**Kick-off: battery-module assembly cell with four SCARA robots**

A battery-pack maker's automation group is fitting out its plants with identical lines, and wants 50 cells a year from us. Each cell builds small modules that are now put together by hand. We design and build the robots as well as the cell. It is a middle-priced product.

**The work**
- The holder is 204 × 64 × 16 mm, with three rows of ten pockets at 20 mm pitch. Pockets are 18.75 mm wide with a 0.5 mm lead-in.
- Cells are 18.4 × 65 mm and come loose, in batches.
- Adhesive goes along the cell tops. A lid of the holder's size follows, with four captive M3 screws to drive.
- A finished module weighs 1.5 kg. Holders and lids arrive a few millimetres and degrees out of place.

**Targets**
- One module every 30 s.
- Each robot carries 3 kg, tool included, and pushes with 150 N for a second or two.
- No tool may sink when power fails.
- Floor space 2.7 × 2.7 m, with everything that feeds or removes parts. Controllers stand apart.
- Height 2.1 m at most.
- Mass 600 kg at most, without controllers.
- Operators lean on the loading ends: allow 200 N horizontally.

**Site**
- Indoors, IP20, inside the plant's own fence.
- Servo supply is 200 V, and air comes at 5 bar.
- The next line takes modules over at 990 mm above the floor.
- Floors are uneven concrete; we may drill them.
- Products will change, so the customer's fitters must be able to add fixtures.

**Our side**
We are a machine builder with a machine shop and a welding shop. The vices open to 150 mm, and the tumbler takes only short pieces. Fitters must be able to change a belt or a cable loom without sending a robot back.

**Design reasoning**

**What the work asks of the robots**

1. *Thirty seconds rules out single cells.* Thirty trips in 30 s leaves under a second each. Six at a time needs five trips, nearly 6 s each.
2. *Load cases.* A module weighs 15 N, so 3 kg leaves room for tools. The hard cases are 150 N at full reach, which puts 150 × 0.4 = 60 N m on the first joint, and a fast swing with the arm stretched.

**Four robots, one datum**

3. *A dial rather than a straight line.* A line needs a stopping and locating device at every station. A four-station dial needs one drive, with nests at 278 mm radius. The front robot brings holders and removes modules, the right one loads cells, the rear one dispenses, and the left one lays the lid and drives its screws. Each keeps one tool, so there are no tool changers.
4. *Dial drive.* Dial, nests and modules have about 1.6 kg m². A 90° move in 1 s peaks at 180°/s and asks 1.6 × 6.3 = 10 N m, against 40 rated from a 50:1 roller-cam table.
5. *Reach.* The farthest pick is the first lid, 395 mm from its robot's axis. Two links of 200 mm give 400.
6. *Different risers, identical robots.* The quill's end travels from 154 mm above the robot's foot to 46 below. On a 135 mm riser the cell robot could lift only 63 mm, less than a 65 mm cell, so it stands on 235 mm. On 135 mm the screwdriver would need the quill at 186 mm, beyond its travel, so that robot gets 195. The other two stand on 135.

**Getting cells into 18.75 mm pockets**

7. *J1 and J2: strain-wave units, 50:1.* A planetary head with 3 arcmin of play moves the tool 0.35 mm at 400 mm, half of what pocket and lead-in forgive. J1's 400 W motor could give 1.27 × 50 × 0.7 = 44 N m; the reducer sets 39 rated and 98 peak. The stretched arm has about 7 × 0.3² + 3.8 × 0.4² = 1.24 kg m² (masses estimated), so 98 N m reaches 720°/s in about 0.16 s, leaving out the motor's own inertia. J2's 200 W motor gives 0.64 × 50 × 0.7 = 22 N m. Crossed-roller bearings in both units carry the tilt.
8. *J3 and J4: one hollow ball-screw spline.* A separate slide would have to carry the roll motor and gearhead, 0.7 kg more on the stroke. Here both motors stay in the arm and drive two nuts by belts. J3 gives 0.27 × 2π / 0.02 × 0.9 = 76 N; tool, work and quill weigh 3.8 × 9.81 = 37 N. The 150 N push lies within the 225 N peak, but only briefly. J4 gives 0.27 × 10 × 38/32 × 0.8 = 2.6 N m.
9. *Brake.* J3 works against gravity. Its 0.5 N m brake holds 0.5 × 2π / 0.02 = 157 N. J4 has no brake, and the load tries to turn the quill down through the held nut with 37 × 0.02 / 2π = 0.12 N m. Friction in J4's gearhead and motor has to hold that. Nobody can count on it, so no robot is released until J4's motor has a spring-applied brake too; room for it under the hood has to be worked out.

**Feeding parts that arrive untidily**

10. *Three equal conveyors,* 1,200 mm between rollers, with the belt at 990 mm. Belts of 1,600 mm would take the cell to 2.78 m. Both feeding belts end at a stop with a photoelectric sensor, so no part runs off. A camera on a post over each corrects the pick.
11. *Grippers.* Four 16 mm cups lift a module with 56 N at 0.8 bar of vacuum. Four acetal steadies keep it level. Six smaller cups take the cells.

**A flat, light bench**

12. *Top: 20 mm aluminium, 1,500 mm square.* It weighs 122 kg before drilling. Steel would weigh 353 kg and take the cell past 600. An M8 grid at 47.5 mm pitch takes later fixtures.
13. *Frame.* The top lies on 20 seats that are faced in one plane after welding, so weld distortion does not bend it. Risers are dowelled to it, and a robot can be replaced on its pins.

**Cables past two turning joints**

14. *Outside, in a conduit.* Motor shafts fill the reducers' centres, so nothing can pass through the joints. A conduit arches from the base to the hood's back. Clips behind both glands keep pull off the plugs. Tool tubes run down the quill's 11 mm bore.

**Making**
- Base and both arms: A356, sand-cast and machined. At 200 robots a year, patterns and cores save cutting hollow shapes from solid.
- Hood: ABS, injection-moulded, with walls of 2.5 mm and draft for one pull.
- Motor plates, conduit brackets, end stops: laser-cut steel, some bent. Tool plates: laser-cut aluminium.
- Pulleys, adapters, collars, pillars: turned; pulley teeth are milled.
- Frame, risers, stands, posts: steel hollow section and plate, welded. Riser plates are 149 mm wide, to fit the vice. Their tubes are 150 and the tray's deck 200, so welded risers are clamped on the machine table. Stand feet and camera posts are too long for the tumbler; their edges are broken on the router or by hand.
- Bench top and dial: aluminium plate, drilled on the router.
- Bought: motors, reducers, quills with nuts, belts, bearings, dial table, gearmotors, cameras, sensors, valves, cups, screwdriver, dispensing head.

**Assembly and service**
1. Weld the frame, face its seats, coat it, and screw the top down. Dowel the risers on.
2. Build each robot upward: J1 drive into the base, inner arm, then the outer arm with its drives and quill already fitted.
3. Draw in the tested loom, clip and plug it, and close the hood.
4. Fit dial, conveyors, stops and tray. Then set the robots on, add the camera posts, and teach the stations.
5. To change the upper belt, take off hood, tool, lower collar, brake and J3's motor pulley, and lift the quill out with its screw nut and carrier. The lower belt also needs the tool panel's bracket and the J3 and J4 motors out. The motor plates have slots for tension.

**Check against the brief**
- 30 s a module: not met until full trays come in without a stop, since refilling by hand halts the cell every 90 s. With that feed, cell loading has nearly 6 s a trip, still to be tested, as are the other three robots' times.
- 3 kg: to be tested. J3 lifts it within its rated force; the bearings' tilting moment and the tool's inertia about the quill are still to be confirmed.
- 150 N: to be tested. The J3 drive gives it for a second or two, and 75 N continuously; J1's bearing moment and the arm's deflection are open.
- No sinking tool: not met until J4 has its brake. J3's brake holds 157 N against 37, but only friction keeps J4 from letting the quill turn down.
- Floor space: open until the tray feed is laid out. All else takes 2.38 × 2.38 m.
- Height: met, 1.86 m at the camera posts, with the camera cables' loops under 2 m.
- Mass: about 500 kg estimated, without the tray feed; to be weighed.
- 200 N on a loading end: to be tested, sway above all. With the stands anchored, a push along the belt gives 67,000 / 3,500 = 19 MPa in the stretchers. A sideways push at the very end puts 241 N on the stand, and 241 × 990 / 440 × 120 / 576 = 113 MPa in its foot.
- Pocket fit, with six cells at once: to be tested.
- Parts out of place: not met until the lid belt is moved. Between its rails a lid can lie 8 mm off, 403 mm from its robot's axis, and the arm reaches 400. The cameras' correction is to be tested.
- Handover at 990 mm: met; bench, roller axis, roller radius and belt make 900 + 58 + 30 + 2 = 990. The exit belt has no stop or sensor, so a ready signal must be agreed with the next line.
- 200 V: met, all 17 servo motors are 200 V types. 5 bar: the valves are to be ordered for it.
- IP20: to be tested. The base's vents are 4 mm high.
- Uneven floor: not shown yet. Frame and stands are shimmed and anchored on site; how much shim that takes depends on the floor, which the customer has to measure.
- Later fixtures: met by the M8 grid, threaded through the 20 mm top every 47.5 mm where no other hole is in the way.
- Belt and loom changes on site: to be tested. A belt needs much of the outer arm taken apart; the loom plugs in at both ends, but for one earth lug.
- Middle price: not costed.

**Weak spots I accept**
- The front robot lifts a module only 20 mm off its nest.
- Neighbouring robots stand as close as 681 mm, so their reaches overlap and the controllers must keep them apart.
- The conduit bends tightly at the ends of J1 and J2 and is a wear part. Its life has to be tested before release.
- J4 can turn ±720°, but the tube loop suits only the part-turns used here. More needs a rotary union.

**The weak spots I don't accept**
- The tray holds 90 cells, three modules, so it needs refilling every 90 s, which by hand means reaching in among moving robots or stopping the cell. Before the cell is released, full trays must come in from outside the robots' reach; how loose cells get into them at one a second has to be worked out. The model doesn't yet have this tray feed or J4's brake.
- The lid pick leaves 5 mm of reach, too little for a lid that lies 8 mm off. The lid belt has to move nearer the left robot.

design.py (build123d, millimetres) builds the pieces and their assembly, and ends with product, the parts list, where each made piece names the folder of its shop programs. Its other words: bodies: what moves as one, the first standing still; joins: how the copies of a body hold; joints: a tree, each at 0 in the pose drawn; stops: copies that meet at the end of a range; couples: gears, screws, belts and cables; order: each copy with the way it comes from, and how far; show: about six seconds of the product at work; yearly: how many are made in a year; spec: the ratings, loads, sizes and flows of such a product; drives: what moves each axis; tools: tool points with their payload; harnesses: wires and cables with their ends, holds and runs, cut to length. Part 1 of 5:

FILE: design.py
import functools
import itertools
import math
from typing import NamedTuple

from build123d import *


CUT = Mode.SUBTRACT
COARSE = {3: 0.5, 4: 0.7, 5: 0.8, 6: 1.0, 8: 1.25}  # ISO 261 pitches
CLEAR = {3: 3.4, 4: 4.5, 5: 5.5, 6: 6.6, 8: 9}  # ISO 273 clearance holes
CLINCH_HOLE = {3: 4.2, 4: 5.4, 5: 6.4}  # for self-clinching nuts
EDGE_BREAK = 0.3  # on cut edges that a hand meets; on plates, the programs add it
UP, DOWN, EAST, WEST, NORTH, SOUTH = (0, 0, 1), (0, 0, -1), (1, 0, 0), (-1, 0, 0), (0, 1, 0), (0, -1, 0)
FLIP = Rot(180, 0, 0)
HANGING = (Align.CENTER, Align.CENTER, Align.MAX)


# ---------------------------------------------------------------- features used throughout
def polar(r, angle, x=0, y=0):
    return (x + r * math.cos(math.radians(angle)), y + r * math.sin(math.radians(angle)))


def bolt_circle(d, count, start=0, x=0):
    return [polar(d / 2, start + 360 * k / count, x) for k in range(count)]


def grid(xs, ys):
    return [(x, y) for x in xs for y in ys]


def both(v):
    return (-v, v)


def row(count, pitch, middle=0):
    return [middle + (k - (count - 1) / 2) * pitch for k in range(count)]


class Holes(NamedTuple):
    """Like holes that enter the plane `face` at `spots` and run `depth` against its normal."""
    face: Plane
    spots: list
    d: float
    depth: float
    tap: float = 0  # length of thread
    ream: bool = False
    pitch: float = 0  # if not coarse
    sink: float = 0  # diameter of a countersink
    well: tuple = ()  # diameter and depth of a counterbore

    def seats(self, lift=0):
        """Where a screw stands over each hole, `lift` above the face."""
        return [self.face.location * Pos(x, y, lift) for x, y in self.spots]

    def threads(self):
        return [{"male": False, "d": self.d, "pitch": self.pitch or COARSE[self.d], "from": tuple(a.position), "to": tuple(b.position)}
                for a, b in zip(self.seats(), self.seats(-self.tap))]


def tapped(face, spots, d, length):
    """Blind tapped holes, drilled three pitches deeper than their thread."""
    return Holes(face, spots, d, length + 3 * COARSE[d], length)


def top(z):
    return Plane.XY.offset(z)


def under(z):
    return Plane((0, 0, z), (1, 0, 0), DOWN)


def end_face(x, way):
    """An upright face at x that looks along `way`; its second coordinate is z."""
    return Plane((x, 0, 0), (0, way, 0), (way, 0, 0))


def side_face(y, way):
    return Plane((0, y, 0), (-way, 0, 0), (0, way, 0))


def drill(*sets):
    for holes in sets:
        with Locations(*holes.seats()):
            Cylinder(holes.d / 2, holes.depth, align=HANGING, mode=CUT)
            if holes.sink:
                Cone(holes.d / 2, holes.sink / 2, (holes.sink - holes.d) / 2, align=HANGING, mode=CUT)
            if holes.well:
                Cylinder(holes.well[0] / 2, holes.well[1], align=HANGING, mode=CUT)


def turned(profile, x=0, mode=Mode.ADD):
    """Revolves an outline of (diameter, z) about the upright axis at x."""
    with BuildSketch(Plane.XZ) as half:
        with BuildLine():
            Polyline([(x + d / 2, z) for d, z in profile], close=True)
        make_face()
    revolve(half.sketch, Axis((x, 0, 0), UP), mode=mode)


def disc(d, z0, z1, at=(0, 0), mode=Mode.ADD):
    with Locations((*at, (z0 + z1) / 2)):
        Cylinder(d / 2, abs(z1 - z0), mode=mode)


def block(xs, ys, zs, r=0, mode=Mode.ADD):
    """A block between two x, two y and two z, with upright corners of radius r."""
    with BuildSketch(top(min(zs))) as plan:
        with Locations((sum(xs) / 2, sum(ys) / 2)):
            Rectangle(abs(xs[1] - xs[0]), abs(ys[1] - ys[0]))
        if r:
            fillet(plan.vertices(), r)
    extrude(plan.sketch, abs(zs[1] - zs[0]), mode=mode)


def tapered(plan, height, angle=1.5, mode=Mode.ADD):
    """Raises a level sketch (or sinks it, if the height is negative) with draft."""
    with BuildPart() as prism:
        extrude(plan, abs(height), dir=UP if height > 0 else DOWN)
        walls = [f for f in prism.faces() if abs(f.normal_at().Z) < 0.5]
        draft(walls, top(plan.face().center().Z), angle if height > 0 else -angle)
    add(prism.part, mode=mode)


def drafted(xs, ys, z0, z1, r, angle=1.5, mode=Mode.ADD):
    """A block that has its sizes at z0 and narrows toward z1."""
    with BuildSketch(top(z0)) as plan:
        with Locations((sum(xs) / 2, sum(ys) / 2)):
            RectangleRounded(abs(xs[1] - xs[0]), abs(ys[1] - ys[0]), r)
    tapered(plan.sketch, z1 - z0, angle, mode)


def hexagon(across, z0, z1, mode=Mode.ADD):
    with BuildSketch(top(z0)) as plan:
        RegularPolygon(across / 2, 6, major_radius=False)
    extrude(plan.sketch, z1 - z0, mode=mode)


def outline(points, plane=Plane.XY):
    """A sketch through corners (u, v) or (u, v, radius)."""
    with BuildSketch(plane) as sketch:
        with BuildLine():
            Polyline([p[:2] for p in points], close=True)
        make_face()
        for p in points:
            if len(p) > 2:
                fillet(sketch.vertices().sort_by_distance((*p[:2], 0))[0], p[2])
    return sketch.sketch


def corners(part, way, above):
    """The edges above a height at which two faces meet in a ridge (way 1) or a valley (way -1)."""
    sides = {}
    for face in part.faces():
        for edge in face.edges().filter_by(lambda e: (e @ 0.5).Z > above):
            sides.setdefault(edge, []).append(face.normal_at(edge @ 0.5))
    return [edge for edge, normals in sides.items() if way * normals[0].cross(normals[-1]).dot(edge % 0.5) > 0.1]


def mirrored(half):
    """Corners on one side of the x axis, followed by their mirror images."""
    return half + [(p[0], -p[1], *p[2:]) for p in reversed(half)]


def ring(outer, bore, z0, z1, edge=EDGE_BREAK):
    """The outline of a ring or tube with its outer edges broken."""
    return [(bore, z0), (outer - 2 * edge, z0), (outer, z0 + edge), (outer, z1 - edge), (outer - 2 * edge, z1), (bore, z1)]


def bend_allowance(angle, t):
    """Sheet is bent at an inside radius of one thickness."""
    return math.radians(abs(angle)) * 1.38 * t


def bend_deduction(angle, t):
    return 4 * t * math.tan(math.radians(abs(angle)) / 2) - bend_allowance(angle, t)


def folded(blank, t, bends):
    """Raises a blank to its thickness and folds what lies left of each line (from, to, angle), outermost first."""
    part = Solid.extrude(blank.face(), (0, 0, t))
    for a, b, angle in bends:
        line, zone = Vector(b) - Vector(a), bend_allowance(angle, t)
        frame = Plane(Vector(a), line, UP).location * Pos(0, -zone / 2, 0)
        beyond = Box(line.length, 600, 600, align=(Align.MIN, Align.MIN, Align.CENTER), mode=Mode.PRIVATE).solid()
        hinge = Axis((0, 0, 2 * t if angle > 0 else -t), (math.copysign(1, angle), 0, 0)).located(frame)
        flange = part.intersect(beyond.moved(frame * Pos(0, zone, 0))).solid()
        part = part.cut(beyond.moved(frame)).solid()
        root = part.faces().sort_by_distance((frame * Pos(line.length / 2, 0, t / 2)).position)[0]
        flange = flange.translate(line.normalized().cross(Vector(UP)) * zone).rotate(hinge, abs(angle))
        part = part.fuse(Solid.revolve(root, abs(angle), hinge), flange, tol=1e-4).solid()
    add(part)


def arc_plan(z, rear, corner, side_r, nose_r, inset=0):
    """A plan of tangent arcs: the rear circle (x, r), two nose corners (x, y, r), and the arcs that join them."""
    a, b = Vector(rear[0], 0), Vector(*corner[:2])
    ra, rb, span = side_r - rear[1], side_r - corner[2], (b - a).length
    along, way = (ra ** 2 - rb ** 2 + span ** 2) / (2 * span), (b - a).normalized()
    side = a + way * along + Vector(way.Y, -way.X) * math.sqrt(ra ** 2 - along ** 2)
    nose = Vector(b.X - math.sqrt((nose_r - corner[2]) ** 2 - b.Y ** 2), 0)
    p, q = (side + (c - side).normalized() * (side_r - inset) for c in (a, b))
    s = nose + (b - nose).normalized() * (nose_r - inset)
    p2, q2, s2 = (Vector(v.X, -v.Y) for v in (p, q, s))
    with BuildSketch(top(z)) as plan:
        with BuildLine():
            ThreePointArc(p2, (rear[0] - rear[1] + inset, 0), p)
            for start, end, r in ((p, q, side_r), (q, s, corner[2]), (s, s2, nose_r), (s2, q2, corner[2]), (q2, p2, side_r)):
                RadiusArc(start, end, r - inset)
        make_face()
    return plan.sketch


# ---------------------------------------------------------------- robot: axes and skin
# Each link is drawn about its own joint, x toward the next one, z from the robot's mounting face.
LINK_1, LINK_2, STROKE, LEAD = 200, 200, 200, 20
J1_RANGE, J2_RANGE, J4_RANGE, OVERRUN = 142, 145, 720, 3
BASE_TOP, ARM_UNDER, SHOULDER_TOP = 180, 182, 242
ELBOW_UNDER, ELBOW_TOP, BARREL_UNDER = 172, 210, 212
BOSS_UNDER, CHASSIS_UNDER, SEAM_Z, WELL_Z, HOOD_TOP = 198, 233, 258, 346, 401
SHOULDER_R, ELBOW_R, WAIST_R = 64, 61, 135
FOOT, FOOT_T, FOOT_BOLTS, FOOT_DOWELS, VENT_W, VENT_H = 140, 16, grid(both(60), both(60)), grid([44], both(60)), 72, 4
BOX_REAR, BOX_FRONT, BOX_HALF, BOX_TOP, BASE_GLAND_X, EYE_Y = -130, -70, 63, 176, -103, 42
GLAND_D, GLAND_PITCH, GLAND_NECK, GLAND_HEX = 32, 1.5, 10, 36  # M32 x 1.5, EN 60423
CROWN = [(203, 58, 62), (212, 57, 40), (222, 55, 20), (232, 52, 8), (239, 48.5, 2.5), (SHOULDER_TOP, 45, 0)]  # z, radius, run-out
ARM_PLAN = ((0, ELBOW_R), (226, 25, 23), 1400, 130)
HOOD_WALL, HOOD_EDGE = 2.5, 5
HOOD_FILLET = HOOD_WALL / 2  # in every hollow corner, inside and outside
UPPER_HOOD_Z, UPPER_HOOD_PLAN = 306, ((0, 54), (219, 13, 24), 640, 100)  # the hood above its creases
CREASE, CREASE_BEVEL = [(262, 328), (105, 349), (83, 321), (-70, 339)], 9  # the tops of the two bevelled shoulders, from the nose back
ROOF_ARC = ((260, 310), (195, 366), (128, HOOD_TOP))
RIDGE_X, SLOPE = 26, 25  # where the roof turns down to the rear, and by how much
WINDOW = [(114, 24, 20), (84, 41, 40), (30, 41, 80), (-12, 30, 20), (-24, 18.5, 4), (-70, 18.5)]
STOCK = 2  # left on cast faces that are machined

# ---------------------------------------------------------------- robot: drives


class Motor(NamedTuple):
    side: float
    length: float
    encoder: float
    pilot: float
    pcd: float
    shaft: float
    shaft_l: float
    power: Plane  # a socket's mouth: z is the way its plug comes out, x the row of its pins
    feedback: Plane

    def feedback_on(self):
        return "encoder" if self.feedback.origin.Z < -self.length else "motor"


class Reducer(NamedTuple):
    flange: float
    flange_t: float
    pcd: float
    bolts: int
    body: float
    height: float
    output: float
    output_pcd: float
    output_screw: float
    pilot: float
    cup: float

    def arc(self, chord):
        """The angle that a length takes up on the bolt circle."""
        return 2 * math.degrees(math.asin(chord / self.pcd))

    def lug(self):
        """The stop's lug stands between two screws."""
        return 180 / self.bolts

    def buffer_r(self):
        return self.body / 2 + BUFFER_GAP + BUFFER_D / 2


J1_MOTOR = Motor(60, 84, 24, 50, 70, 14, 30, Plane((38, 0, -67), NORTH, EAST), Plane((38, 0, -102.5), NORTH, EAST))
J2_MOTOR = Motor(60, 60, 24, 50, 70, 14, 30, Plane((-34, 0, -56), NORTH, DOWN), Plane((31, 0, -76), NORTH, DOWN))
J3_MOTOR = Motor(44, 42, 15, 30, 46, 10, 42, Plane((26, -20, -10), UP, SOUTH), Plane((-25, -20, -10), UP, SOUTH))
J4_MOTOR = Motor(44, 42, 15, 30, 46, 10, 14, Plane((8, -26, -30), UP, EAST), Plane((6, 22, -49.5), UP, EAST))
J1_GEAR, J2_GEAR = Reducer(107, 10, 96, 8, 84, 46, 58, 42, 8, 67, 62), Reducer(93, 9, 82, 6, 70, 38, 46, 32, 6, 56, 50)
GEAR_RATIO, HEAD_RATIO = 50, 10
MOTOR_GAP, ADAPTER_T, ADAPTER_PILOT = 20, 8, 84  # from a reducer's face to its motor's flange
SEAL_D, SEAL_T, ORING_SEAT, ORING_ROOM = 24, 6, 1.15, 4.2
J1_FACE, J2_FACE = BASE_TOP, 225
J1_OUT, J2_OUT, J2_SEAT = J1_FACE + J1_GEAR.height, J2_FACE - J2_GEAR.height, J2_FACE + MOTOR_GAP
HUB_WEB, CAP_D, CAP_T, CAP_SCREWS = 6.5, 86, 3, bolt_circle(64, 4)
STOP_T, STOP_SEAT, STOP_H, LUG_HALF, LUG_HOLLOW, GROOVE_W = 8, 4, 19, 8, 10, 12.2  # LUG_HALF is an angle
BUFFER_D, BUFFER_H, BUFFER_STEM, BUFFER_STEM_L, BUFFER_GAP = 12, 9, 8, 8, 1  # the gap is to the bearing's housing, which turns past
KEY_W, KEY_TOP, KEYWAY_TOP = 3, 6.2, 6.4  # DIN 6885 on the 10 mm shafts
TRAY_FLOOR, DECK_Z, RIM_Z = 238, 259, 261
J4_X, J3_X, PLATE_T, J4_PLATE_Z, J3_PLATE_Z, BRAKE_PLATE_Z, HEAD_L = 67.5, 125, 4, 272, 296, 322, 32
J4_PILLARS, J3_PILLARS, BRAKE_PILLARS = grid((53, 85), both(38)), grid((125, 143), both(37)), grid([134], both(30))
POSTS, BRACKET_SCREWS, TIE_SLOTS = grid([112], both(35)), grid([-42], both(26)), grid([67], both(36.5))
NUT_D, NUT_RING, NUT_FLANGE, NUT_FLANGE_T = 34, 50, 66, 5
NUT_BOLTS, PULLEY_BOLTS = bolt_circle(58, 4), bolt_circle(27.5, 4, 45)
SPLINE_SEAT, SPLINE_TOP, TOWER_TOP, CARRIER_T, SCREW_NUT_UNDER, SCREW_RING_TOP = 239, 258, 316, 4, 298, 334
TOWER_D, TOWER_BORE, TOWER_GAP, CARRIER_BOLTS = 90, 71, 68, [polar(40.5, a) for a in (-106, -40, 40, 106)]
CARRIER_PILOT, CARRIER_SPIGOT = 74, 3
BELT_PITCH, BELT_W, BELT_T, BELT_TOOTH_W, BELT_TOOTH_H = 5, 9, 1.7, 3, 2.1  # HTD 5M
MOTOR_TEETH, HEAD_TEETH, SPLINE_TEETH = 28, 32, 38
J3_BELT_Z, J4_BELT_Z = 302, 252
GAP_R, GAP_DEPTH, GAP_FLARE, TIP_R = 1.65, 2.2, 6, 0.5  # a pulley's groove for HTD 5M
QUILL_D, QUILL_BORE, QUILL_L, QUILL_END_D, QUILL_END_L, QUILL_FLAT, COLLAR_D, COLLAR_T = 20, 11, 405, 16, 29, 7.5, 40, 11
BUMPER_D, BUMPER_BORE, BUMPER_T, BUMPER_SEAT, QUILL_OVERRUN = 38, 22, 8, BOSS_UNDER + 6, 2
TRACK_START, SPLINE_ROWS = 126, bolt_circle(QUILL_D + 1, 3, 60)
SNAP_GROOVE, SNAP_D, SNAP_T, SNAP_SEAT = 19, 22.5, 1.2, 3.5  # for a flat-wire snap ring SW 20
QUILL_HIGH = BUMPER_SEAT - BUMPER_T - QUILL_OVERRUN - COLLAR_T - QUILL_END_L  # the quill's end at the top of its stroke
STOP_CAP_TOP = QUILL_HIGH - STROKE - QUILL_OVERRUN + QUILL_L - COLLAR_T - BUMPER_T
DOWEL_D, DOWEL_L, DOWEL_SLIP = 6, 16, 6.02

# ---------------------------------------------------------------- base
BASE_DECK, BOX_ROOM, BOX_ROOM_Z, FOOT_DATUM = 156, 50, (24, 166), 68
REAR, BOX_ROOF = end_face(BOX_REAR, -1), BOX_TOP - BOX_ROOM_Z[1]
BASE_FOOT_HOLES = Holes(under(0), FOOT_BOLTS, CLEAR[8], FOOT_T)
BASE_SPOT_FACES = Holes(top(FOOT_T), FOOT_BOLTS, 17, 1.5)
BASE_DOWELS = Holes(under(0), FOOT_DOWELS, DOWEL_SLIP, 10, ream=True)
BASE_TOP_HOLES = Holes(top(BASE_TOP - ADAPTER_T), bolt_circle(J1_GEAR.pcd, J1_GEAR.bolts), 5, 17, 17)
BASE_GLAND_HOLE = Holes(top(BOX_TOP), [(BASE_GLAND_X, 0)], GLAND_D, BOX_ROOF, BOX_ROOF, pitch=GLAND_PITCH)
BASE_ANCHOR_HOLES = Holes(top(BOX_TOP), grid([-121], both(22)), CLEAR[4], BOX_ROOF)
BASE_EYE_HOLES = Holes(top(BOX_TOP), grid([-110], both(EYE_Y)), 8, 12, 10)
BASE_REAR_HOLES = tapped(REAR, grid(both(55), (26, 162)), 4, 9)


@functools.cache
def base_form():
    """The outside of the base as it leaves the sand."""
    with BuildPart() as base:
        drafted(both(FOOT / 2), both(FOOT / 2), FOOT_T, -STOCK, 8)
        turned([(0, FOOT_T), (139, FOOT_T), (136, FOOT_T + 3), (2 * SHOULDER_R, BASE_TOP + STOCK), (0, BASE_TOP + STOCK)])
        drafted((-90, 0), both(50), FOOT_T, BOX_TOP - 4, 8, 1)
        with BuildPart() as box:
            drafted((BOX_REAR - 20, BOX_FRONT), both(BOX_HALF), FOOT_T, BOX_TOP - 2, 10, 1)
            fillet(box.edges().group_by(Axis.Z)[-1], 4)
            behind = [(BOX_REAR - STOCK - 3, 0), (BOX_REAR - STOCK + 0.3, BASE_TOP), (BOX_REAR - 30, BASE_TOP), (BOX_REAR - 30, 0)]
            extrude(outline(behind, Plane.XZ), 80, both=True, mode=CUT)
        drafted((-126, -84), both(BOX_HALF + 4), FOOT_T, 95, 5, 1)  # pads for the rating plates
        drafted((-126, -78), both(26), BOX_TOP - 6, BOX_TOP + STOCK, 6)  # seat of the strain relief
        for y in both(EYE_Y):
            drafted((-122, -80), (y - 10, y + 10), BOX_TOP - 6, BOX_TOP, 6)  # pads for the lifting eyes
    return base.part


@functools.cache
def base_room():
    """The hollow of column and box, open below, above and behind."""
    with BuildPart() as room:
        low, high = -STOCK - 1, BASE_TOP + STOCK + 1
        turned([(0, low), (118, low), (118, FOOT_T), (113, BASE_DECK - 4), (106, BASE_DECK), (78, BASE_DECK), (78, high), (0, high)])
        for half, x in ((BOX_ROOM, BOX_FRONT - 10), (40, -20)):
            with BuildSketch(Plane.YZ.offset(x)):
                with Locations((0, sum(BOX_ROOM_Z) / 2)):
                    RectangleRounded(2 * half, BOX_ROOM_Z[1] - BOX_ROOM_Z[0] - (0 if half == BOX_ROOM else 30), 6)
            extrude(amount=BOX_REAR - 8 - x)
            if half == BOX_ROOM:
                fillet(room.edges().filter_by_position(Axis.X, x - 0.1, x + 0.1), 4)
    return room.part


@functools.cache
def make_base():
    with BuildPart() as base:
        add(base_form())
        add(base_room(), mode=CUT)
        block((BOX_REAR, FOOT), both(FOOT), (0, BASE_TOP), mode=Mode.INTERSECT)
        block((BOX_REAR, BOX_FRONT - 4), both(30), (BOX_TOP, BASE_TOP), mode=CUT)
        block((FOOT_DATUM, FOOT), both(FOOT), (0, FOOT_T + 2), mode=CUT)
        for xs, ys in ((both(FOOT / 2), both(VENT_W / 2)), (both(VENT_W / 2), both(FOOT / 2))):  # the foot stands on its corners, and air passes between them
            block(xs, ys, (0, VENT_H), mode=CUT)
        ledge, seat = BASE_TOP - ADAPTER_T, J1_GEAR.flange + 0.6
        turned([(0, BASE_DECK), (ADAPTER_PILOT, BASE_DECK), (ADAPTER_PILOT, ledge - 0.5), (ADAPTER_PILOT + 1, ledge), (seat, ledge), (seat, BASE_TOP), (0, BASE_TOP)], mode=CUT)
        drill(BASE_FOOT_HOLES, BASE_SPOT_FACES, BASE_DOWELS, BASE_TOP_HOLES, BASE_GLAND_HOLE, BASE_ANCHOR_HOLES, BASE_EYE_HOLES, BASE_REAR_HOLES)
    return base.part


def motor_bores(gear):
    """From a reducer's face down to its motor's flange: O-ring seat, pilot, grease room, seal seat and motor pilot."""
    seal_floor = 3.5 + SEAL_T - MOTOR_GAP
    return [(gear.pilot + ORING_ROOM, 0), (gear.pilot + ORING_ROOM, -ORING_SEAT), (gear.pilot, -ORING_SEAT), (gear.pilot, -5), (40, -5), (40, -7), (20, -7), (20, seal_floor),
            (SEAL_D, seal_floor), (SEAL_D, 4 - MOTOR_GAP), (SEAL_D + 1, 3.5 - MOTOR_GAP), (J1_MOTOR.pilot, 3.5 - MOTOR_GAP), (J1_MOTOR.pilot, 0.5 - MOTOR_GAP), (J1_MOTOR.pilot + 1, -MOTOR_GAP)]


MOTOR_ADAPTER = [(ADAPTER_PILOT - 1.04, -MOTOR_GAP), (ADAPTER_PILOT - 0.04, 0.5 - MOTOR_GAP), (ADAPTER_PILOT - 0.04, -ADAPTER_T), (J1_GEAR.flange, -ADAPTER_T), (J1_GEAR.flange, 0), *motor_bores(J1_GEAR)]
ADAPTER_HOLES = Holes(top(0), BASE_TOP_HOLES.spots, CLEAR[5], ADAPTER_T)
ADAPTER_MOTOR_HOLES = tapped(under(-MOTOR_GAP), bolt_circle(J1_MOTOR.pcd, 4, 45), 5, 10.2)
LEAK_W, LEAK_TOP = 6, 3.5 - MOTOR_GAP  # a groove leads what passes the shaft seal out over the motor's sides, away from its plugs


@functools.cache
def make_motor_adapter():
    with BuildPart() as adapter:
        turned(MOTOR_ADAPTER)
        block(both(LEAK_W / 2), both(ADAPTER_PILOT), (-MOTOR_GAP, LEAK_TOP), mode=CUT)
        drill(ADAPTER_HOLES, ADAPTER_MOTOR_HOLES)
    return adapter.part


REAR_PLATE_T, CONNECTOR_AT, BATTERY_AT, BATTERY_WINDOW, STANDOFF_L = 3, (-27, 110), (0, 51), (60, 36), 30
CONNECTOR_BOLTS, BATTERY_BOLTS, BOARD_BOLTS = grid(both(16), both(16)), grid(both(34.5), both(20)), grid(both(43), both(19))
CONNECTOR_D, CONNECTOR_BACK = 33, 10
BOARD_SIZE, BOARD_T = (94, 46), 1.6


def about(centre, spots):
    return [(centre[0] + x, centre[1] + y) for x, y in spots]


def tapped_through(t, spots, d, pitch=0):
    return Holes(top(t), spots, d, t, t, pitch=pitch)


CONNECTOR_HOLES = Holes(top(REAR_PLATE_T), about(CONNECTOR_AT, CONNECTOR_BOLTS), CLEAR[3], REAR_PLATE_T)
BATTERY_HOLES = tapped_through(REAR_PLATE_T, about(BATTERY_AT, BATTERY_BOLTS), 3)
STANDOFF_HOLES = tapped_through(REAR_PLATE_T, about(BATTERY_AT, BOARD_BOLTS), 3)
PLATE_EARTH_HOLE = Holes(top(REAR_PLATE_T), [(-36, 148)], 4, REAR_PLATE_T)
INLET_HOLES = Holes(top(REAR_PLATE_T), [(11, 118), (22, 136), (33, 118)], 10.3, REAR_PLATE_T)


@functools.cache
def make_connector_plate():
    with BuildPart() as plate:
        block(both(60), (18, 170), (0, REAR_PLATE_T), 4)
        block(both(BATTERY_WINDOW[0] / 2), [BATTERY_AT[1] + v for v in both(BATTERY_WINDOW[1] / 2)], (0, REAR_PLATE_T), 2, CUT)
        disc(CONNECTOR_D + 0.6, 0, REAR_PLATE_T, CONNECTOR_AT, CUT)
        drill(Holes(top(REAR_PLATE_T), BASE_REAR_HOLES.spots, CLEAR[4], REAR_PLATE_T), CONNECTOR_HOLES, BATTERY_HOLES, STANDOFF_HOLES, INLET_HOLES, PLATE_EARTH_HOLE)
    return plate.part


@functools.cache
def make_encoder_board():
    with BuildPart() as board:
        block(both(BOARD_SIZE[0] / 2), both(BOARD_SIZE[1] / 2), (0, BOARD_T))
        drill(Holes(top(BOARD_T), BOARD_BOLTS, 3.2, BOARD_T))
    return board.part


# A clip grips the loom just behind each gland, and keeps its pull and twist off the plugs
CLIP_BORE, CLIP_R, CLIP_W, CLIP_REACH, CLIP_LUG_T = 14, 9, 12, 18, 1.5
# In the base it is screwed to the tongue of an anchor that hangs under the box's roof. The anchor is drawn upside down, the tongue's front face at x = 0.
ANCHOR_T, ANCHOR_HALF, ANCHOR_TONGUE, ANCHOR_DROP = 3, 29, 12, 13
ANCHOR_X, ANCHOR_GAIN = BASE_GLAND_X - CLIP_R + CLIP_LUG_T + ANCHOR_T, bend_deduction(90, ANCHOR_T)
ANCHOR_PLACE = Pos(ANCHOR_X, 0, BOX_ROOM_Z[1]) * FLIP
ANCHOR_BENDS = [((-ANCHOR_GAIN / 2, ANCHOR_HALF), (-ANCHOR_GAIN / 2, ANCHOR_TONGUE), 90)]
ANCHOR_TAPS = tapped_through(ANCHOR_T, about((-ANCHOR_X, 0), BASE_ANCHOR_HOLES.spots), 4)
ANCHOR_CLIP_TAP = Holes(end_face(0, 1), [(CLIP_REACH, ANCHOR_DROP)], 4, ANCHOR_T, ANCHOR_T)


def anchor_blank():
    rear, notch, tip = BOX_REAR + 2.5 - ANCHOR_X, -8, ANCHOR_DROP + 6 - ANCHOR_GAIN
    return outline([(rear, -ANCHOR_HALF, 2), (notch, -ANCHOR_HALF, 2), (notch, ANCHOR_TONGUE, 1.5), (tip, ANCHOR_TONGUE, 2), (tip, ANCHOR_HALF, 2), (rear, ANCHOR_HALF, 2)])


@functools.cache
def make_loom_anchor():
    with BuildPart() as anchor:
        folded(anchor_blank(), ANCHOR_T, ANCHOR_BENDS)
        drill(ANCHOR_TAPS, ANCHOR_CLIP_TAP)
    return anchor.part


# ---------------------------------------------------------------- inner arm
# Bores as (diameter, floor), from the mouth inward
SHOULDER_POCKET = [(J1_GEAR.flange + 4, 200), (J1_GEAR.body + 3, J1_OUT - 2), (J1_GEAR.output, J1_OUT), (21.5, J1_OUT + ORING_SEAT)]
SHOULDER_RECESS = [(CAP_D + 0.4, SHOULDER_TOP - CAP_T), (56.5, J1_OUT + HUB_WEB)]
ELBOW_POCKET = [(J2_GEAR.flange + 4, ELBOW_TOP - 4), (J2_GEAR.body + 3, J2_OUT + 2), (J2_GEAR.output, J2_OUT), (21.5, J2_OUT - ORING_SEAT)]
ELBOW_RECESS = [(CAP_D + 0.4, ELBOW_UNDER + CAP_T), (43.5, J2_OUT - HUB_WEB)]
# The grooves that the stop rings' lugs run in: x, radius, middle, half sweep, mouth, floor. Each end backs a buffer, whose stem is glued into a closed socket.
SHOULDER_GROOVE = (0, J1_GEAR.buffer_r(), 180 + J1_GEAR.lug(), J1_RANGE + OVERRUN + LUG_HALF + J1_GEAR.arc(BUFFER_D / 2), SHOULDER_POCKET[0][1], J1_FACE + J1_GEAR.flange_t + STOP_H + 1)
ELBOW_GROOVE = (LINK_1, J2_GEAR.buffer_r(), -J2_GEAR.lug(), J2_RANGE + OVERRUN + LUG_HALF + J2_GEAR.arc(BUFFER_D / 2), ELBOW_POCKET[0][1], J2_FACE - J2_GEAR.flange_t - STOP_H - 1)
SHOULDER_SOCKETS, ELBOW_SOCKETS = (Holes(face(floor), [polar(r, way * (middle + turn), x) for turn in both(half)], BUFFER_STEM, BUFFER_STEM_L + 0.5)
                                   for face, way, (x, r, middle, half, _, floor) in ((under, -1, SHOULDER_GROOVE), (top, 1, ELBOW_GROOVE)))
SHOULDER_BOLTS = Holes(top(J1_OUT + HUB_WEB), bolt_circle(J1_GEAR.output_pcd, 8), CLEAR[J1_GEAR.output_screw], HUB_WEB)
ELBOW_BOLTS = Holes(under(J2_OUT - HUB_WEB), bolt_circle(J2_GEAR.output_pcd, 8, x=LINK_1), CLEAR[J2_GEAR.output_screw], HUB_WEB)
# Through these ports a reducer's grease is topped up, and a key reaches the screw that frees its motor
SHOULDER_PORT, ELBOW_PORT = (Holes(bolts.face, [(x, 0)], 10, HUB_WEB, HUB_WEB, pitch=1) for bolts, x in ((SHOULDER_BOLTS, 0), (ELBOW_BOLTS, LINK_1)))
SHOULDER_CAP_HOLES = tapped(top(SHOULDER_TOP - CAP_T), CAP_SCREWS, 3, 6.5)
ELBOW_CAP_HOLES = tapped(under(ELBOW_UNDER + CAP_T), about((LINK_1, 0), CAP_SCREWS), 3, 6.5)


def waist_plan(z):
    """The inner arm from above: two round ends and a hollow arc each side."""
    a, b = SHOULDER_R + WAIST_R, ELBOW_R + WAIST_R
    x = (a ** 2 - b ** 2 + LINK_1 ** 2) / (2 * LINK_1)
    centre, elbow = Vector(x, math.sqrt(a ** 2 - x ** 2)), Vector(LINK_1, 0)
    p, q = centre.normalized() * SHOULDER_R, elbow + (centre - elbow).normalized() * ELBOW_R
    p2, q2 = Vector(p.X, -p.Y), Vector(q.X, -q.Y)
    with BuildSketch(top(z)) as plan:
        with BuildLine():
            ThreePointArc(p2, (-SHOULDER_R, 0), p)
            RadiusArc(p, q, -WAIST_R)
            ThreePointArc(q, (LINK_1 + ELBOW_R, 0), q2)
            RadiusArc(q2, p2, -WAIST_R)
        make_face()
    return plan.sketch


@functools.cache
def inner_arm_form():
    with BuildPart() as arm:
        tapered(waist_plan(ARM_UNDER), SHOULDER_TOP - ARM_UNDER)
        with BuildSketch(Plane.XZ):
            with BuildLine():
                back = Spline((-70, 235), (10, 225), (85, 211), (136, ELBOW_TOP), tangents=((1, -0.03), (1, 0)))
                Polyline(back @ 1, (270, ELBOW_TOP), (270, ELBOW_UNDER), (-70, ELBOW_UNDER), back @ 0)
            make_face()
        extrude(amount=80, both=True, mode=Mode.INTERSECT)
        fillet([e for e in arm.edges() if e.bounding_box().min.Z > ARM_UNDER + 10], 2.5)
        for z, r, run in CROWN:  # the shoulder's crown runs out along the arm's back
            with BuildSketch(top(z)):
                with BuildLine():
                    Spline([(x + run * max(x / r, 0) ** 5, y) for x, y in bolt_circle(2 * r, 24, 180)], periodic=True)
                make_face()
        loft()
        turned([(0, ARM_UNDER), (115, ARM_UNDER), (111.5, ARM_UNDER - 1.5), (109, 176), (106, 173), (102, ELBOW_UNDER), (0, ELBOW_UNDER)], LINK_1)
    return arm.part


@functools.cache
def inner_arm_room():
    """Cored from below: the reducer's pocket, and the hollow between the joints with a rib along its middle."""
    with BuildPart() as room:
        turned([(0, ARM_UNDER), (106, ARM_UNDER), (105, 191), (100, 194), (83, 194), (81, 219), (75, 222), (0, 222)])
        for ys in ((-27, -3), (3, 27)):
            with BuildPart() as hollow:
                drafted((62, 139), ys, ARM_UNDER, 203, 8, 3)
                fillet(hollow.edges().group_by(Axis.Z)[-1], 4)
    return room.part


@functools.cache
def make_inner_arm():
    with BuildPart() as arm:
        add(inner_arm_form())
        add(inner_arm_room(), mode=CUT)
        for x, mouth, bores in ((0, ARM_UNDER, SHOULDER_POCKET), (0, SHOULDER_TOP, SHOULDER_RECESS), (LINK_1, ELBOW_TOP, ELBOW_POCKET), (LINK_1, ELBOW_UNDER, ELBOW_RECESS)):
            for d, floor in bores:
                disc(d, mouth, floor, (x, 0), CUT)
        for x, r, middle, half, mouth, floor in (SHOULDER_GROOVE, ELBOW_GROOVE):
            with BuildSketch(top(mouth)):
                with BuildLine(mode=Mode.PRIVATE):
                    track = CenterArc((x, 0), r, middle - half, 2 * half)
                SlotArc(track, GROOVE_W)
            extrude(amount=floor - mouth, dir=UP, mode=CUT)
        drill(SHOULDER_SOCKETS, ELBOW_SOCKETS, SHOULDER_BOLTS, ELBOW_BOLTS, SHOULDER_PORT, ELBOW_PORT, SHOULDER_CAP_HOLES, ELBOW_CAP_HOLES)
    return arm.part


CAP_HOLES = Holes(top(CAP_T), CAP_SCREWS, CLEAR[3], CAP_T, sink=6.72)
CAP_PULL_HOLE = tapped_through(CAP_T, [polar(22, -45)], 5)  # plugged; it takes a screw to lift the cap by


@functools.cache
def make_joint_cap():
    with BuildPart() as cap:
        disc(CAP_D, 0, CAP_T)
        drill(CAP_HOLES, CAP_PULL_HOLE)
    return cap.part


def stop_ring_sizes(gear):
    """The turned outline, the arc that is milled away beside the lug, and the screw holes with their spot faces."""
    return (ring(gear.flange, gear.body + 1, 0, STOP_H), (gear.pcd / 2, 180 + gear.lug(), 180 - LUG_HALF - gear.arc(LUG_HOLLOW)),
            Holes(top(STOP_T), bolt_circle(gear.pcd, gear.bolts), CLEAR[5], STOP_T, well=(14, STOP_T - STOP_SEAT)))


def stop_ring(gear):
    """It lies under all of a reducer's flange screws, which together shear at 83 kN (J1) and 62 kN (J2).
    The buffers take the drive's peak torque. A runaway at full speed (95 J at J1) crushes one, and the lug dents the groove's end by 4 mm at about 25 kN."""
    profile, (r, middle, half), holes = stop_ring_sizes(gear)
    with BuildPart() as stop:
        turned(profile)
        with BuildSketch(top(STOP_T)):
            with BuildLine(mode=Mode.PRIVATE):
                track = CenterArc((0, 0), r, middle - half, 2 * half)
            SlotArc(track, 2 * LUG_HOLLOW)
        extrude(amount=STOP_H, dir=UP, mode=CUT)
        drill(holes)
    return stop.part


@functools.cache
def make_j1_stop_ring():
    return stop_ring(J1_GEAR)


@functools.cache
def make_j2_stop_ring():
    return stop_ring(J2_GEAR)


# ---------------------------------------------------------------- outer arm
REBATE, BOSS_BORE, MOTOR_SEAT, BRACKET_SEAT, SEAT_CORNER = HOOD_WALL + 0.3, NUT_D + 2, 65, ((-75, -30), both(42)), 11
SEAM_GAP = 0.8  # the groove that shows between hood and arm
ENCODER_ROOM = (J3_MOTOR.side + 2, TRAY_FLOOR - 1.5)  # spot-faced, so that the cast floor cannot touch the J3 encoder
TRAY_PLAN = (ARM_PLAN[0], (158, 36, 18), ARM_PLAN[2], 400)
J2_GEAR_HOLES = tapped(under(J2_FACE), bolt_circle(J2_GEAR.pcd, J2_GEAR.bolts), 5, 13.5)
J2_MOTOR_HOLES = tapped(top(J2_SEAT), bolt_circle(J2_MOTOR.pcd, 4, 45), 5, 11)
SPLINE_HOLES = tapped(top(SPLINE_SEAT), about((LINK_2, 0), NUT_BOLTS), 4, 8.2)
NUT_ROOM = Holes(top(SPLINE_SEAT), [(LINK_2, 0)], BOSS_BORE, SPLINE_SEAT - BUMPER_SEAT - 4)
TOWER_HOLES = tapped(top(TOWER_TOP), about((LINK_2, 0), CARRIER_BOLTS), 4, 13.5)
DECK_SPOT_FACES = Holes(top(RIM_Z), J4_PILLARS + J3_PILLARS + POSTS, 12, RIM_Z - DECK_Z)
DECK_HOLES = tapped(top(DECK_Z), J4_PILLARS + J3_PILLARS + POSTS + BRACKET_SCREWS, 4, 11)


@functools.cache
def outer_arm_form():
    with BuildPart() as arm:
        tapered(arc_plan(RIM_Z, *ARM_PLAN), CHASSIS_UNDER - RIM_Z)
        fillet(arm.edges().group_by(Axis.Z)[0], 3)
        turned([(0, BARREL_UNDER - STOCK), (119, BARREL_UNDER - STOCK), (120.4, 240), (0, 240)])
        turned([(0, CHASSIS_UNDER + 2), (76, CHASSIS_UNDER + 2), (67, 230), (47, 200), (40, BOSS_UNDER - STOCK), (0, BOSS_UNDER - STOCK)], LINK_2)
        turned([(0, RIM_Z), (TOWER_D + 5, RIM_Z), (TOWER_D + 2, RIM_Z + 2), (TOWER_D, TOWER_TOP + STOCK), (0, TOWER_TOP + STOCK)], LINK_2)  # housing of the nuts
        turned([(0, BARREL_UNDER - STOCK), (90, BARREL_UNDER - STOCK), (88, J2_FACE - 5), (82, J2_FACE - STOCK), (0, J2_FACE - STOCK)], mode=CUT)
    return arm.part


@functools.cache
def outer_arm_room():
    """Cored from above: the tray less its bosses, and the housing of the nuts, which is open toward the belts."""
    with BuildPart() as room:
        tapered(arc_plan(RIM_Z, *TRAY_PLAN, 9), TRAY_FLOOR - RIM_Z, 2)
        drafted((-70, 52), both(70), TRAY_FLOOR, J2_SEAT + STOCK, 5, 2, CUT)
        drafted((-70, -34), both(60), TRAY_FLOOR, RIM_Z, 5, 2, CUT)
        for xs, y in (((45, 61), 30), ((77, 122), 30), ((100, 175), 31.5)):
            for way in both(1):
                drafted(xs, (y * way, 70 * way), TRAY_FLOOR, RIM_Z, 6, 2, CUT)
        turned([(0, SPLINE_SEAT + STOCK), (TOWER_BORE - 3, SPLINE_SEAT + STOCK), (TOWER_BORE, TOWER_TOP + STOCK), (0, TOWER_TOP + STOCK)], LINK_2)
        drafted((146, LINK_2 - 4), both(TOWER_GAP / 2), TOWER_TOP + STOCK, SPLINE_SEAT + STOCK, 4, 1)
    return room.part


@functools.cache
def make_outer_arm():
    with BuildPart() as arm:
        add(outer_arm_form())
        add(outer_arm_room(), mode=CUT)
        block((-70, 270), both(70), (BOSS_UNDER, TOWER_TOP), mode=Mode.INTERSECT)
        disc(130, BOSS_UNDER, BARREL_UNDER, mode=CUT)
        for floor, inset in ((SEAM_Z, REBATE), (SEAM_Z - SEAM_GAP, SEAM_GAP)):  # the rebate that the hood stands in, and the seam
            with BuildPart(mode=CUT):
                block((-70, 270), both(70), (floor, RIM_Z + 1))
                extrude(arc_plan(floor, *ARM_PLAN, inset), 10, dir=UP, mode=CUT)
        disc(J2_GEAR.flange + 1, BARREL_UNDER, J2_FACE, mode=CUT)
        block(both(MOTOR_SEAT / 2), both(MOTOR_SEAT / 2), (J2_SEAT, RIM_Z), SEAT_CORNER, CUT)
        turned([(0, J2_FACE), *((d, J2_FACE - z) for d, z in motor_bores(J2_GEAR)), (0, J2_SEAT)], mode=CUT)
        for d, floor in ((NUT_FLANGE + 1, SPLINE_SEAT), (NUT_RING, SPLINE_SEAT - 14), (BUMPER_BORE, BOSS_UNDER)):
            disc(d, floor, RIM_Z, (LINK_2, 0), CUT)
        disc(BUMPER_D + 1, BOSS_UNDER, BUMPER_SEAT, (LINK_2, 0), CUT)
        disc(CARRIER_PILOT, TOWER_TOP - CARRIER_SPIGOT - 0.5, TOWER_TOP, (LINK_2, 0), CUT)
        disc(*ENCODER_ROOM, TRAY_FLOOR, (J3_X, 0), CUT)
        block(*BRACKET_SEAT, (DECK_Z, RIM_Z), SEAT_CORNER, CUT)
        drill(NUT_ROOM, DECK_SPOT_FACES, J2_GEAR_HOLES, J2_MOTOR_HOLES, SPLINE_HOLES, TOWER_HOLES, DECK_HOLES)
    return arm.part


# The carrier's spigot (h6) centres the screw nut in a bore (H7) that is in line with the spline nut's.
NUT_CARRIER = [(NUT_RING, -CARRIER_SPIGOT), (CARRIER_PILOT - 1, -CARRIER_SPIGOT), (CARRIER_PILOT - 0.01, 0.5 - CARRIER_SPIGOT), (CARRIER_PILOT - 0.01, 0),
               *ring(TOWER_D, NUT_RING + 0.6, 0, CARRIER_T)[1:], (NUT_RING, CARRIER_T - 0.3)]
CARRIER_HOLES = Holes(top(CARRIER_T), CARRIER_BOLTS, CLEAR[4], CARRIER_T)
CARRIER_NUT_HOLES = Holes(top(CARRIER_T), NUT_BOLTS, 4, CARRIER_T + CARRIER_SPIGOT, CARRIER_T + CARRIER_SPIGOT)
# The cap is pressed onto the screw nut's fixed ring, and leads the upper bumper's blow past the balls.
STOP_CAP_T = STOP_CAP_TOP - SCREW_RING_TOP
STOP_CAP = [(NUT_RING + 0.6, -4), (NUT_RING + 4, -4), (NUT_RING + 4, 1), (NUT_RING - 2, STOP_CAP_T), (BUMPER_BORE, STOP_CAP_T), (BUMPER_BORE, 0), (NUT_RING - 0.07, 0), (NUT_RING - 0.07, -3.4)]


@functools.cache
def make_nut_carrier():
    with BuildPart() as carrier:
        turned(NUT_CARRIER)
        drill(CARRIER_HOLES, CARRIER_NUT_HOLES)
    return carrier.part


@functools.cache
def make_stop_cap():
    with BuildPart() as cap:
        turned(STOP_CAP)
    return cap.part


def pulley_d(teeth):
    """Outside diameter of an HTD 5M pulley."""
    return round(teeth * BELT_PITCH / math.pi - 1.14, 2)


def gap_flank(teeth, inset=0):
    """One side of the groove on the x axis: where its round floor, its flank and the tooth's round tip end."""
    rim, flare = pulley_d(teeth) / 2, Vector(polar(1, GAP_FLARE))
    across, floor = Vector(-flare.Y, flare.X), Vector(rim - GAP_DEPTH + GAP_R, 0)
    beside = floor + across * (GAP_R + TIP_R)
    tip = beside + flare * (math.sqrt((rim - TIP_R) ** 2 - beside.dot(across) ** 2) - beside.dot(flare))
    return floor + across * (GAP_R - inset), tip - across * (TIP_R + inset), tip + tip.normalized() * (TIP_R + inset)

def tooth_gaps(teeth, z0, z1):
    a, b, c = gap_flank(teeth)
    a2, b2, c2 = (Vector(p.X, -p.Y) for p in (a, b, c))
    with BuildSketch(mode=Mode.PRIVATE) as gap:
        with BuildLine():
            RadiusArc(a2, a, GAP_R)
            Line(a, b)
            RadiusArc(b, c, -TIP_R)
            Polyline(c, c * 1.05, c2 * 1.05, c2)
            RadiusArc(c2, b2, -TIP_R)
            Line(b2, a2)
        make_face()
    with BuildSketch(top(z0)) as gaps:
        with PolarLocations(0, teeth):
            add(gap.sketch)
    extrude(gaps.sketch, z1 - z0, dir=UP, mode=CUT)


def keyed_pulley_outline(teeth, flange):
    return [(11, -9), (25, -9), (26, -8.5), (26, -1.5), (flange, -1.5), (flange, 0), (pulley_d(teeth), 0), (pulley_d(teeth), TEETH_W), (11, TEETH_W), (10, TEETH_W - 0.5), (10, -8.5)]


# Each pulley has one flange, with the teeth above it from z = 0; those of a pair lie on opposite sides of the belt.
TEETH_W, PULLEY_WEB = 11, 5
MOTOR_PULLEY, GEARHEAD_PULLEY = keyed_pulley_outline(MOTOR_TEETH, 47), keyed_pulley_outline(HEAD_TEETH, 54)
SCREW_PULLEY = [(21, -8), (38, -8), (39, -7.5), (39, -1.5), (47, -1.5), (47, 0), (pulley_d(MOTOR_TEETH), 0), (pulley_d(MOTOR_TEETH), TEETH_W), (NUT_D + 1, TEETH_W), (NUT_D, TEETH_W - 0.5), (NUT_D, -3), (21, -3)]
SPLINE_PULLEY = [(NUT_D + 1, -1.5), (63, -1.5), (63, 0), (pulley_d(SPLINE_TEETH), 0), (pulley_d(SPLINE_TEETH), 12), (21, 12), (21, 7), (NUT_D, 7), (NUT_D, -1)]
PULLEY_SET_HOLE = Holes(end_face(13, 1), [(0, -5.2)], 4, 9, 9)  # its screw bears on the key
SCREW_PULLEY_HOLES, SPLINE_PULLEY_HOLES = Holes(under(-8), PULLEY_BOLTS, CLEAR[3], PULLEY_WEB), Holes(top(12), PULLEY_BOLTS, CLEAR[3], PULLEY_WEB)


def keyed_pulley(profile, teeth):
    with BuildPart() as pulley:
        turned(profile)
        tooth_gaps(teeth, 0, TEETH_W)
        block((0, KEYWAY_TOP), both(KEY_W / 2), (profile[0][1], TEETH_W), mode=CUT)
        drill(PULLEY_SET_HOLE)
    return pulley.part


@functools.cache
def make_motor_pulley():
    return keyed_pulley(MOTOR_PULLEY, MOTOR_TEETH)


@functools.cache
def make_gearhead_pulley():
    return keyed_pulley(GEARHEAD_PULLEY, HEAD_TEETH)


@functools.cache
def make_screw_pulley():
    with BuildPart() as pulley:
        turned(SCREW_PULLEY)
        tooth_gaps(MOTOR_TEETH, 0, TEETH_W)
        drill(SCREW_PULLEY_HOLES)
    return pulley.part


@functools.cache
def make_spline_pulley():
    with BuildPart() as pulley:
        turned(SPLINE_PULLEY)
        tooth_gaps(SPLINE_TEETH, 0, TEETH_W + 1)
        drill(SPLINE_PULLEY_HOLES)
    return pulley.part


SMALL_MOTOR_BOLTS, BRAKE_BOLTS = bolt_circle(J3_MOTOR.pcd, 4, 45), bolt_circle(42, 3, 60)
J3_PLATE_HOLES = Holes(top(PLATE_T), about((J3_X, 0), SMALL_MOTOR_BOLTS), CLEAR[4], PLATE_T, sink=8.96)
J3_PLATE_TAPS = tapped_through(PLATE_T, BRAKE_PILLARS, 4)
J4_PLATE_HOLES = Holes(under(0), about((J4_X, 0), SMALL_MOTOR_BOLTS), CLEAR[4], PLATE_T)
BRAKE_PLATE_TAPS = tapped_through(PLATE_T, about((J3_X, 0), BRAKE_BOLTS), 3)


def plate_slots(spots):
    with BuildSketch() as slots:
        with Locations(*spots):
            SlotOverall(7.5, CLEAR[4])
    extrude(slots.sketch, PLATE_T, dir=UP, mode=CUT)


@functools.cache
def make_j3_motor_plate():
    with BuildPart() as plate:
        extrude(outline(mirrored([(151, 43, 3), (118, 43, 3), (118, 24, 3), (101, 24, 3)])), PLATE_T, dir=UP)
        disc(J3_MOTOR.pilot + 0.3, 0, PLATE_T, (J3_X, 0), CUT)
        plate_slots(J3_PILLARS)
        drill(J3_PLATE_HOLES, J3_PLATE_TAPS)
    return plate.part


@functools.cache
def make_j4_motor_plate():
    with BuildPart() as plate:
        block((J4_X - 25, J4_X + 25), both(44), (0, PLATE_T), 3)
        disc(J4_MOTOR.pilot + 0.3, 0, PLATE_T, (J4_X, 0), CUT)
        plate_slots(J4_PILLARS + TIE_SLOTS)
        drill(J4_PLATE_HOLES)
    return plate.part


@functools.cache
def make_brake_plate():
    with BuildPart() as plate:
        extrude(outline(mirrored([(150, 20, 4), (140, 36, 4), (128, 36, 4), (99, 12, 4)])), PLATE_T, dir=UP)
        disc(28, 0, PLATE_T, (J3_X, 0), CUT)
        drill(Holes(top(PLATE_T), BRAKE_PILLARS, CLEAR[4], PLATE_T), BRAKE_PLATE_TAPS)
    return plate.part


BRACKET_T, BRACKET_TOP = 2, HOOD_TOP - HOOD_WALL
POST_L = BRACKET_TOP - BRACKET_T - DECK_Z
J4_PILLAR, J3_PILLAR, BRAKE_PILLAR = (ring(10, CLEAR[4], 0, length) for length in (J4_PLATE_Z - DECK_Z, J3_PLATE_Z - DECK_Z, BRAKE_PLATE_Z - J3_PLATE_Z - PLATE_T))
PANEL_POST, PANEL_POST_HOLES = ring(8, 0, 0, POST_L), (tapped(under(0), [(0, 0)], 4, 10), tapped(top(POST_L), [(0, 0)], 3, 8))


def pillar(profile):
    with BuildPart() as tube:
        turned(profile)
    return tube.part


@functools.cache
def make_j3_pillar():
    return pillar(J3_PILLAR)


@functools.cache
def make_j4_pillar():
    return pillar(J4_PILLAR)


@functools.cache
def make_brake_pillar():
    return pillar(BRAKE_PILLAR)


@functools.cache
def make_panel_post():
    with BuildPart() as post:
        turned(PANEL_POST)
        drill(*PANEL_POST_HOLES)
    return post.part


# The conduit bracket lies under the roof: a level top, the slope, a strip that leans in the hood's slot, and a foot.
BRACKET_RIDGE, BRACKET_SLOPE_L, BRACKET_LEAN, STRIP_HALF = RIDGE_X + HOOD_WALL * math.tan(math.radians(SLOPE / 2)), 81, 4, 18
SLOPE_FACE = Plane((BRACKET_RIDGE, 0, BRACKET_TOP), Vector(1, 0, 0).rotate(Axis.Y, -SLOPE), Vector(UP).rotate(Axis.Y, -SLOPE))
ARM_GLAND_U, REAR_HOOD_SCREWS = -38, grid([-61], both(28))
AIR_PORTS, TOOL_SOCKET_AT, BUTTON_AT = [(98, 5), (81, 5), (64, 5), (96, 22), (63, -14)], (60, 27), (62, -32)
PANEL_CUTS = [(AIR_PORTS, CLEAR[5]), ([TOOL_SOCKET_AT], 16.3), ([BUTTON_AT], 10.3)]
BRACKET_ANGLES = (SLOPE, 90 - SLOPE - BRACKET_LEAN, 90 + BRACKET_LEAN)
BRACKET_KNEE = polar(-BRACKET_SLOPE_L, SLOPE, BRACKET_RIDGE, BRACKET_TOP)
STRIP_L = (BRACKET_KNEE[1] - DECK_Z) / math.cos(math.radians(BRACKET_LEAN))
BRACKET_HEEL = BRACKET_KNEE[0] - STRIP_L * math.sin(math.radians(BRACKET_LEAN))
GAIN = [bend_deduction(angle, BRACKET_T) for angle in BRACKET_ANGLES]
BRACKET_LINES = (GAIN[0] / 2, GAIN[0] + GAIN[1] / 2 - BRACKET_SLOPE_L, GAIN[0] + GAIN[1] + GAIN[2] / 2 - BRACKET_SLOPE_L - STRIP_L)
BRACKET_BENDS = [((u, -50), (u, 50), angle) for u, angle in zip(BRACKET_LINES, BRACKET_ANGLES)][::-1]
BRACKET_PLACE = Pos(BRACKET_RIDGE, 0, BRACKET_TOP) * FLIP
EARTH_AT = (35, -22)
BRACKET_NUT_HOLES = Holes(Plane(BRACKET_PLACE.inverse() * SLOPE_FACE.location), REAR_HOOD_SCREWS, CLINCH_HOLE[3], BRACKET_T)
BRACKET_EARTH_HOLE = Holes(under(0), [(EARTH_AT[0] - BRACKET_RIDGE, EARTH_AT[1])], 4, BRACKET_T)

# An ear is folded down from the slope's edge. A pillar on it holds the loom's clip under the gland
EAR_U, EAR_Y, EAR_W, EAR_DROP = ARM_GLAND_U + CLIP_REACH, 45, 14, 18
EAR_XS, EAR_GAIN = [EAR_U + GAIN[0] + v for v in both(EAR_W / 2)], bend_deduction(90, BRACKET_T)
EAR_BEND = ((EAR_XS[0], EAR_Y - EAR_GAIN / 2), (EAR_XS[1], EAR_Y - EAR_GAIN / 2), 90)
EAR_FACE = SLOPE_FACE.location * side_face(BRACKET_T - EAR_Y, 1).location
EAR_HOLE = Holes(Plane(BRACKET_PLACE.inverse() * EAR_FACE), [(-EAR_U, -EAR_DROP)], CLINCH_HOLE[4], BRACKET_T)
CLIP_PILLAR_L = EAR_Y - BRACKET_T - CLIP_R
CLIP_PILLAR = ring(10, CLEAR[4], 0, CLIP_PILLAR_L)


@functools.cache
def make_clip_pillar():
    return pillar(CLIP_PILLAR)


def bracket_blank():
    heel = BRACKET_LINES[2] + GAIN[2] / 2
    with BuildSketch() as blank:
        add(outline(mirrored([(92, 42, 4), (-4, 42, 4), (-66, 32.5, 3), (-66, STRIP_HALF, 1), (heel - 7, STRIP_HALF, 1), (heel - 7, 31, 4), (heel - 20, 31, 2)])))
        tip = EAR_Y + EAR_DROP + EAR_W / 2 - EAR_GAIN
        add(outline([(EAR_XS[0], 0), (EAR_XS[1], 0), (EAR_XS[1], tip, 3), (EAR_XS[0], tip, 3)]))
        for spots, d in [*PANEL_CUTS, (POSTS, CLEAR[3])]:
            with Locations(*((x - BRACKET_RIDGE, -y) for x, y in spots)):
                Circle(d / 2, mode=CUT)
        with Locations((ARM_GLAND_U + GAIN[0], 0)):
            Circle(GLAND_D / 2 + 0.2, mode=CUT)
        with Locations(*((heel + BRACKET_HEEL - x, y) for x, y in BRACKET_SCREWS)):
            Circle(2.5, mode=CUT)
    return blank.sketch


@functools.cache
def make_conduit_bracket():
    with BuildPart() as bracket:
        folded(bracket_blank(), BRACKET_T, [EAR_BEND, *BRACKET_BENDS])
        drill(BRACKET_NUT_HOLES, BRACKET_EARTH_HOLE, EAR_HOLE)
    return bracket.part


PANEL_T = 2


@functools.cache
def make_tool_panel():
    with BuildPart() as panel:
        with BuildSketch():
            add(outline(mirrored([*WINDOW[:2], (RIDGE_X + 14, WINDOW[1][1], 2)])))
            offset(amount=-0.5)
        extrude(amount=PANEL_T, dir=UP)
        drill(*(Holes(top(PANEL_T), spots, d, PANEL_T) for spots, d in PANEL_CUTS))
    return panel.part


WELL_D, WELL_HOLE = 44, 41.5  # the hood lifts off over the quill's collar
WINDOW_DRAFT, SHUT_OFF_X, SHUT_OFF_H, SHUT_OFF_LEAN, SLOT_FLARE = 0.5, -58, 66, 3.5, 20
HOOD_HOLES = (Holes(top(HOOD_TOP), POSTS, CLEAR[3], HOOD_WALL + 1), Holes(SLOPE_FACE.offset(HOOD_WALL), REAR_HOOD_SCREWS, CLEAR[3], HOOD_WALL + 1))


@functools.cache
def hood_form(inset=0):
    """The hood as one solid; with an inset, the room inside it."""
    with BuildPart() as hood:
        tapered(arc_plan(UPPER_HOOD_Z, *UPPER_HOOD_PLAN, inset), 110, 3.5)
        with BuildSketch(Plane.XZ) as roof:
            with BuildLine():
                ThreePointArc(*ROOF_ARC)
                eaves = polar(-120, SLOPE, RIDGE_X, HOOD_TOP)
                Polyline(ROOF_ARC[2], (RIDGE_X, HOOD_TOP), eaves, (eaves[0], SEAM_Z), (ROOF_ARC[0][0], SEAM_Z), ROOF_ARC[0])
            make_face()
            for x, r in ((ROOF_ARC[2][0], 40), (RIDGE_X, 6)):
                fillet(roof.vertices().sort_by_distance((x, HOOD_TOP, 0))[0], r)
            if inset:
                offset(amount=-inset)
        extrude(amount=80, both=True, mode=Mode.INTERSECT)
        fillet([e for e in hood.edges() if e.bounding_box().min.Z > UPPER_HOOD_Z + 5 and e.geom_type != GeomType.LINE], HOOD_EDGE - inset)
        for front, rear in (CREASE[:2], CREASE[2:]):
            drop = inset if front == CREASE[0] else 0.4 * inset  # only the front shoulder has a ledge above its bevel
            with BuildPart() as shoulder:
                tapered(arc_plan(SEAM_Z, *ARM_PLAN, inset), 130, 1)
                split(bisect_by=Plane((front[0], 0, front[1] - drop), z_dir=(rear[1] - front[1], 0, front[0] - rear[0])), keep=Keep.BOTTOM)
                chamfer(shoulder.faces().sort_by(Axis.Z)[-1].edges(), CREASE_BEVEL + 0.4 * inset - drop)
                if front == CREASE[0]:
                    step = [(x + inset, z) for x, z in ((rear[0], HOOD_TOP), *CREASE[1:3], (CREASE[2][0], SEAM_Z))]
                    extrude(outline([*step, (CREASE[-1][0], SEAM_Z), (CREASE[-1][0], HOOD_TOP)], Plane.XZ), 80, both=True, mode=CUT)
                    fillet(corners(shoulder.part, 1, UPPER_HOOD_Z), HOOD_FILLET)
                else:
                    split(bisect_by=Plane.YZ.offset(CREASE[1][0]), keep=Keep.BOTTOM)
        if not inset:
            fillet(corners(hood.part, -1, UPPER_HOOD_Z), HOOD_FILLET)
        wall, floor = LINK_2 + WELL_D / 2 + inset, WELL_Z - inset
        revolve(outline([(LINK_2, floor), (wall, floor, HOOD_FILLET + inset), (wall + 5, HOOD_TOP), (LINK_2, HOOD_TOP)], Plane.XZ), Axis((LINK_2, 0, 0), UP), mode=CUT)
        if inset:
            fillet(corners(hood.part, 1, UPPER_HOOD_Z), HOOD_FILLET)
        else:
            fillet(corners(hood.part, 1, WELL_Z - 1), HOOD_WALL)  # the well's rim, so that its wall stays even
    return hood.part


@functools.cache
def hood_openings():
    """The window for the tool panel, which runs on as a slot down the back, and the hole for the quill."""
    with BuildPart() as openings:
        tapered(outline(mirrored(WINDOW), top(SEAM_Z)), 150, -WINDOW_DRAFT)
        turned([(0, WELL_Z - 5), (WELL_HOLE - 0.3, WELL_Z - 5), (WELL_HOLE, WELL_Z + 1), (0, WELL_Z + 1)], LINK_2)
    return openings.part
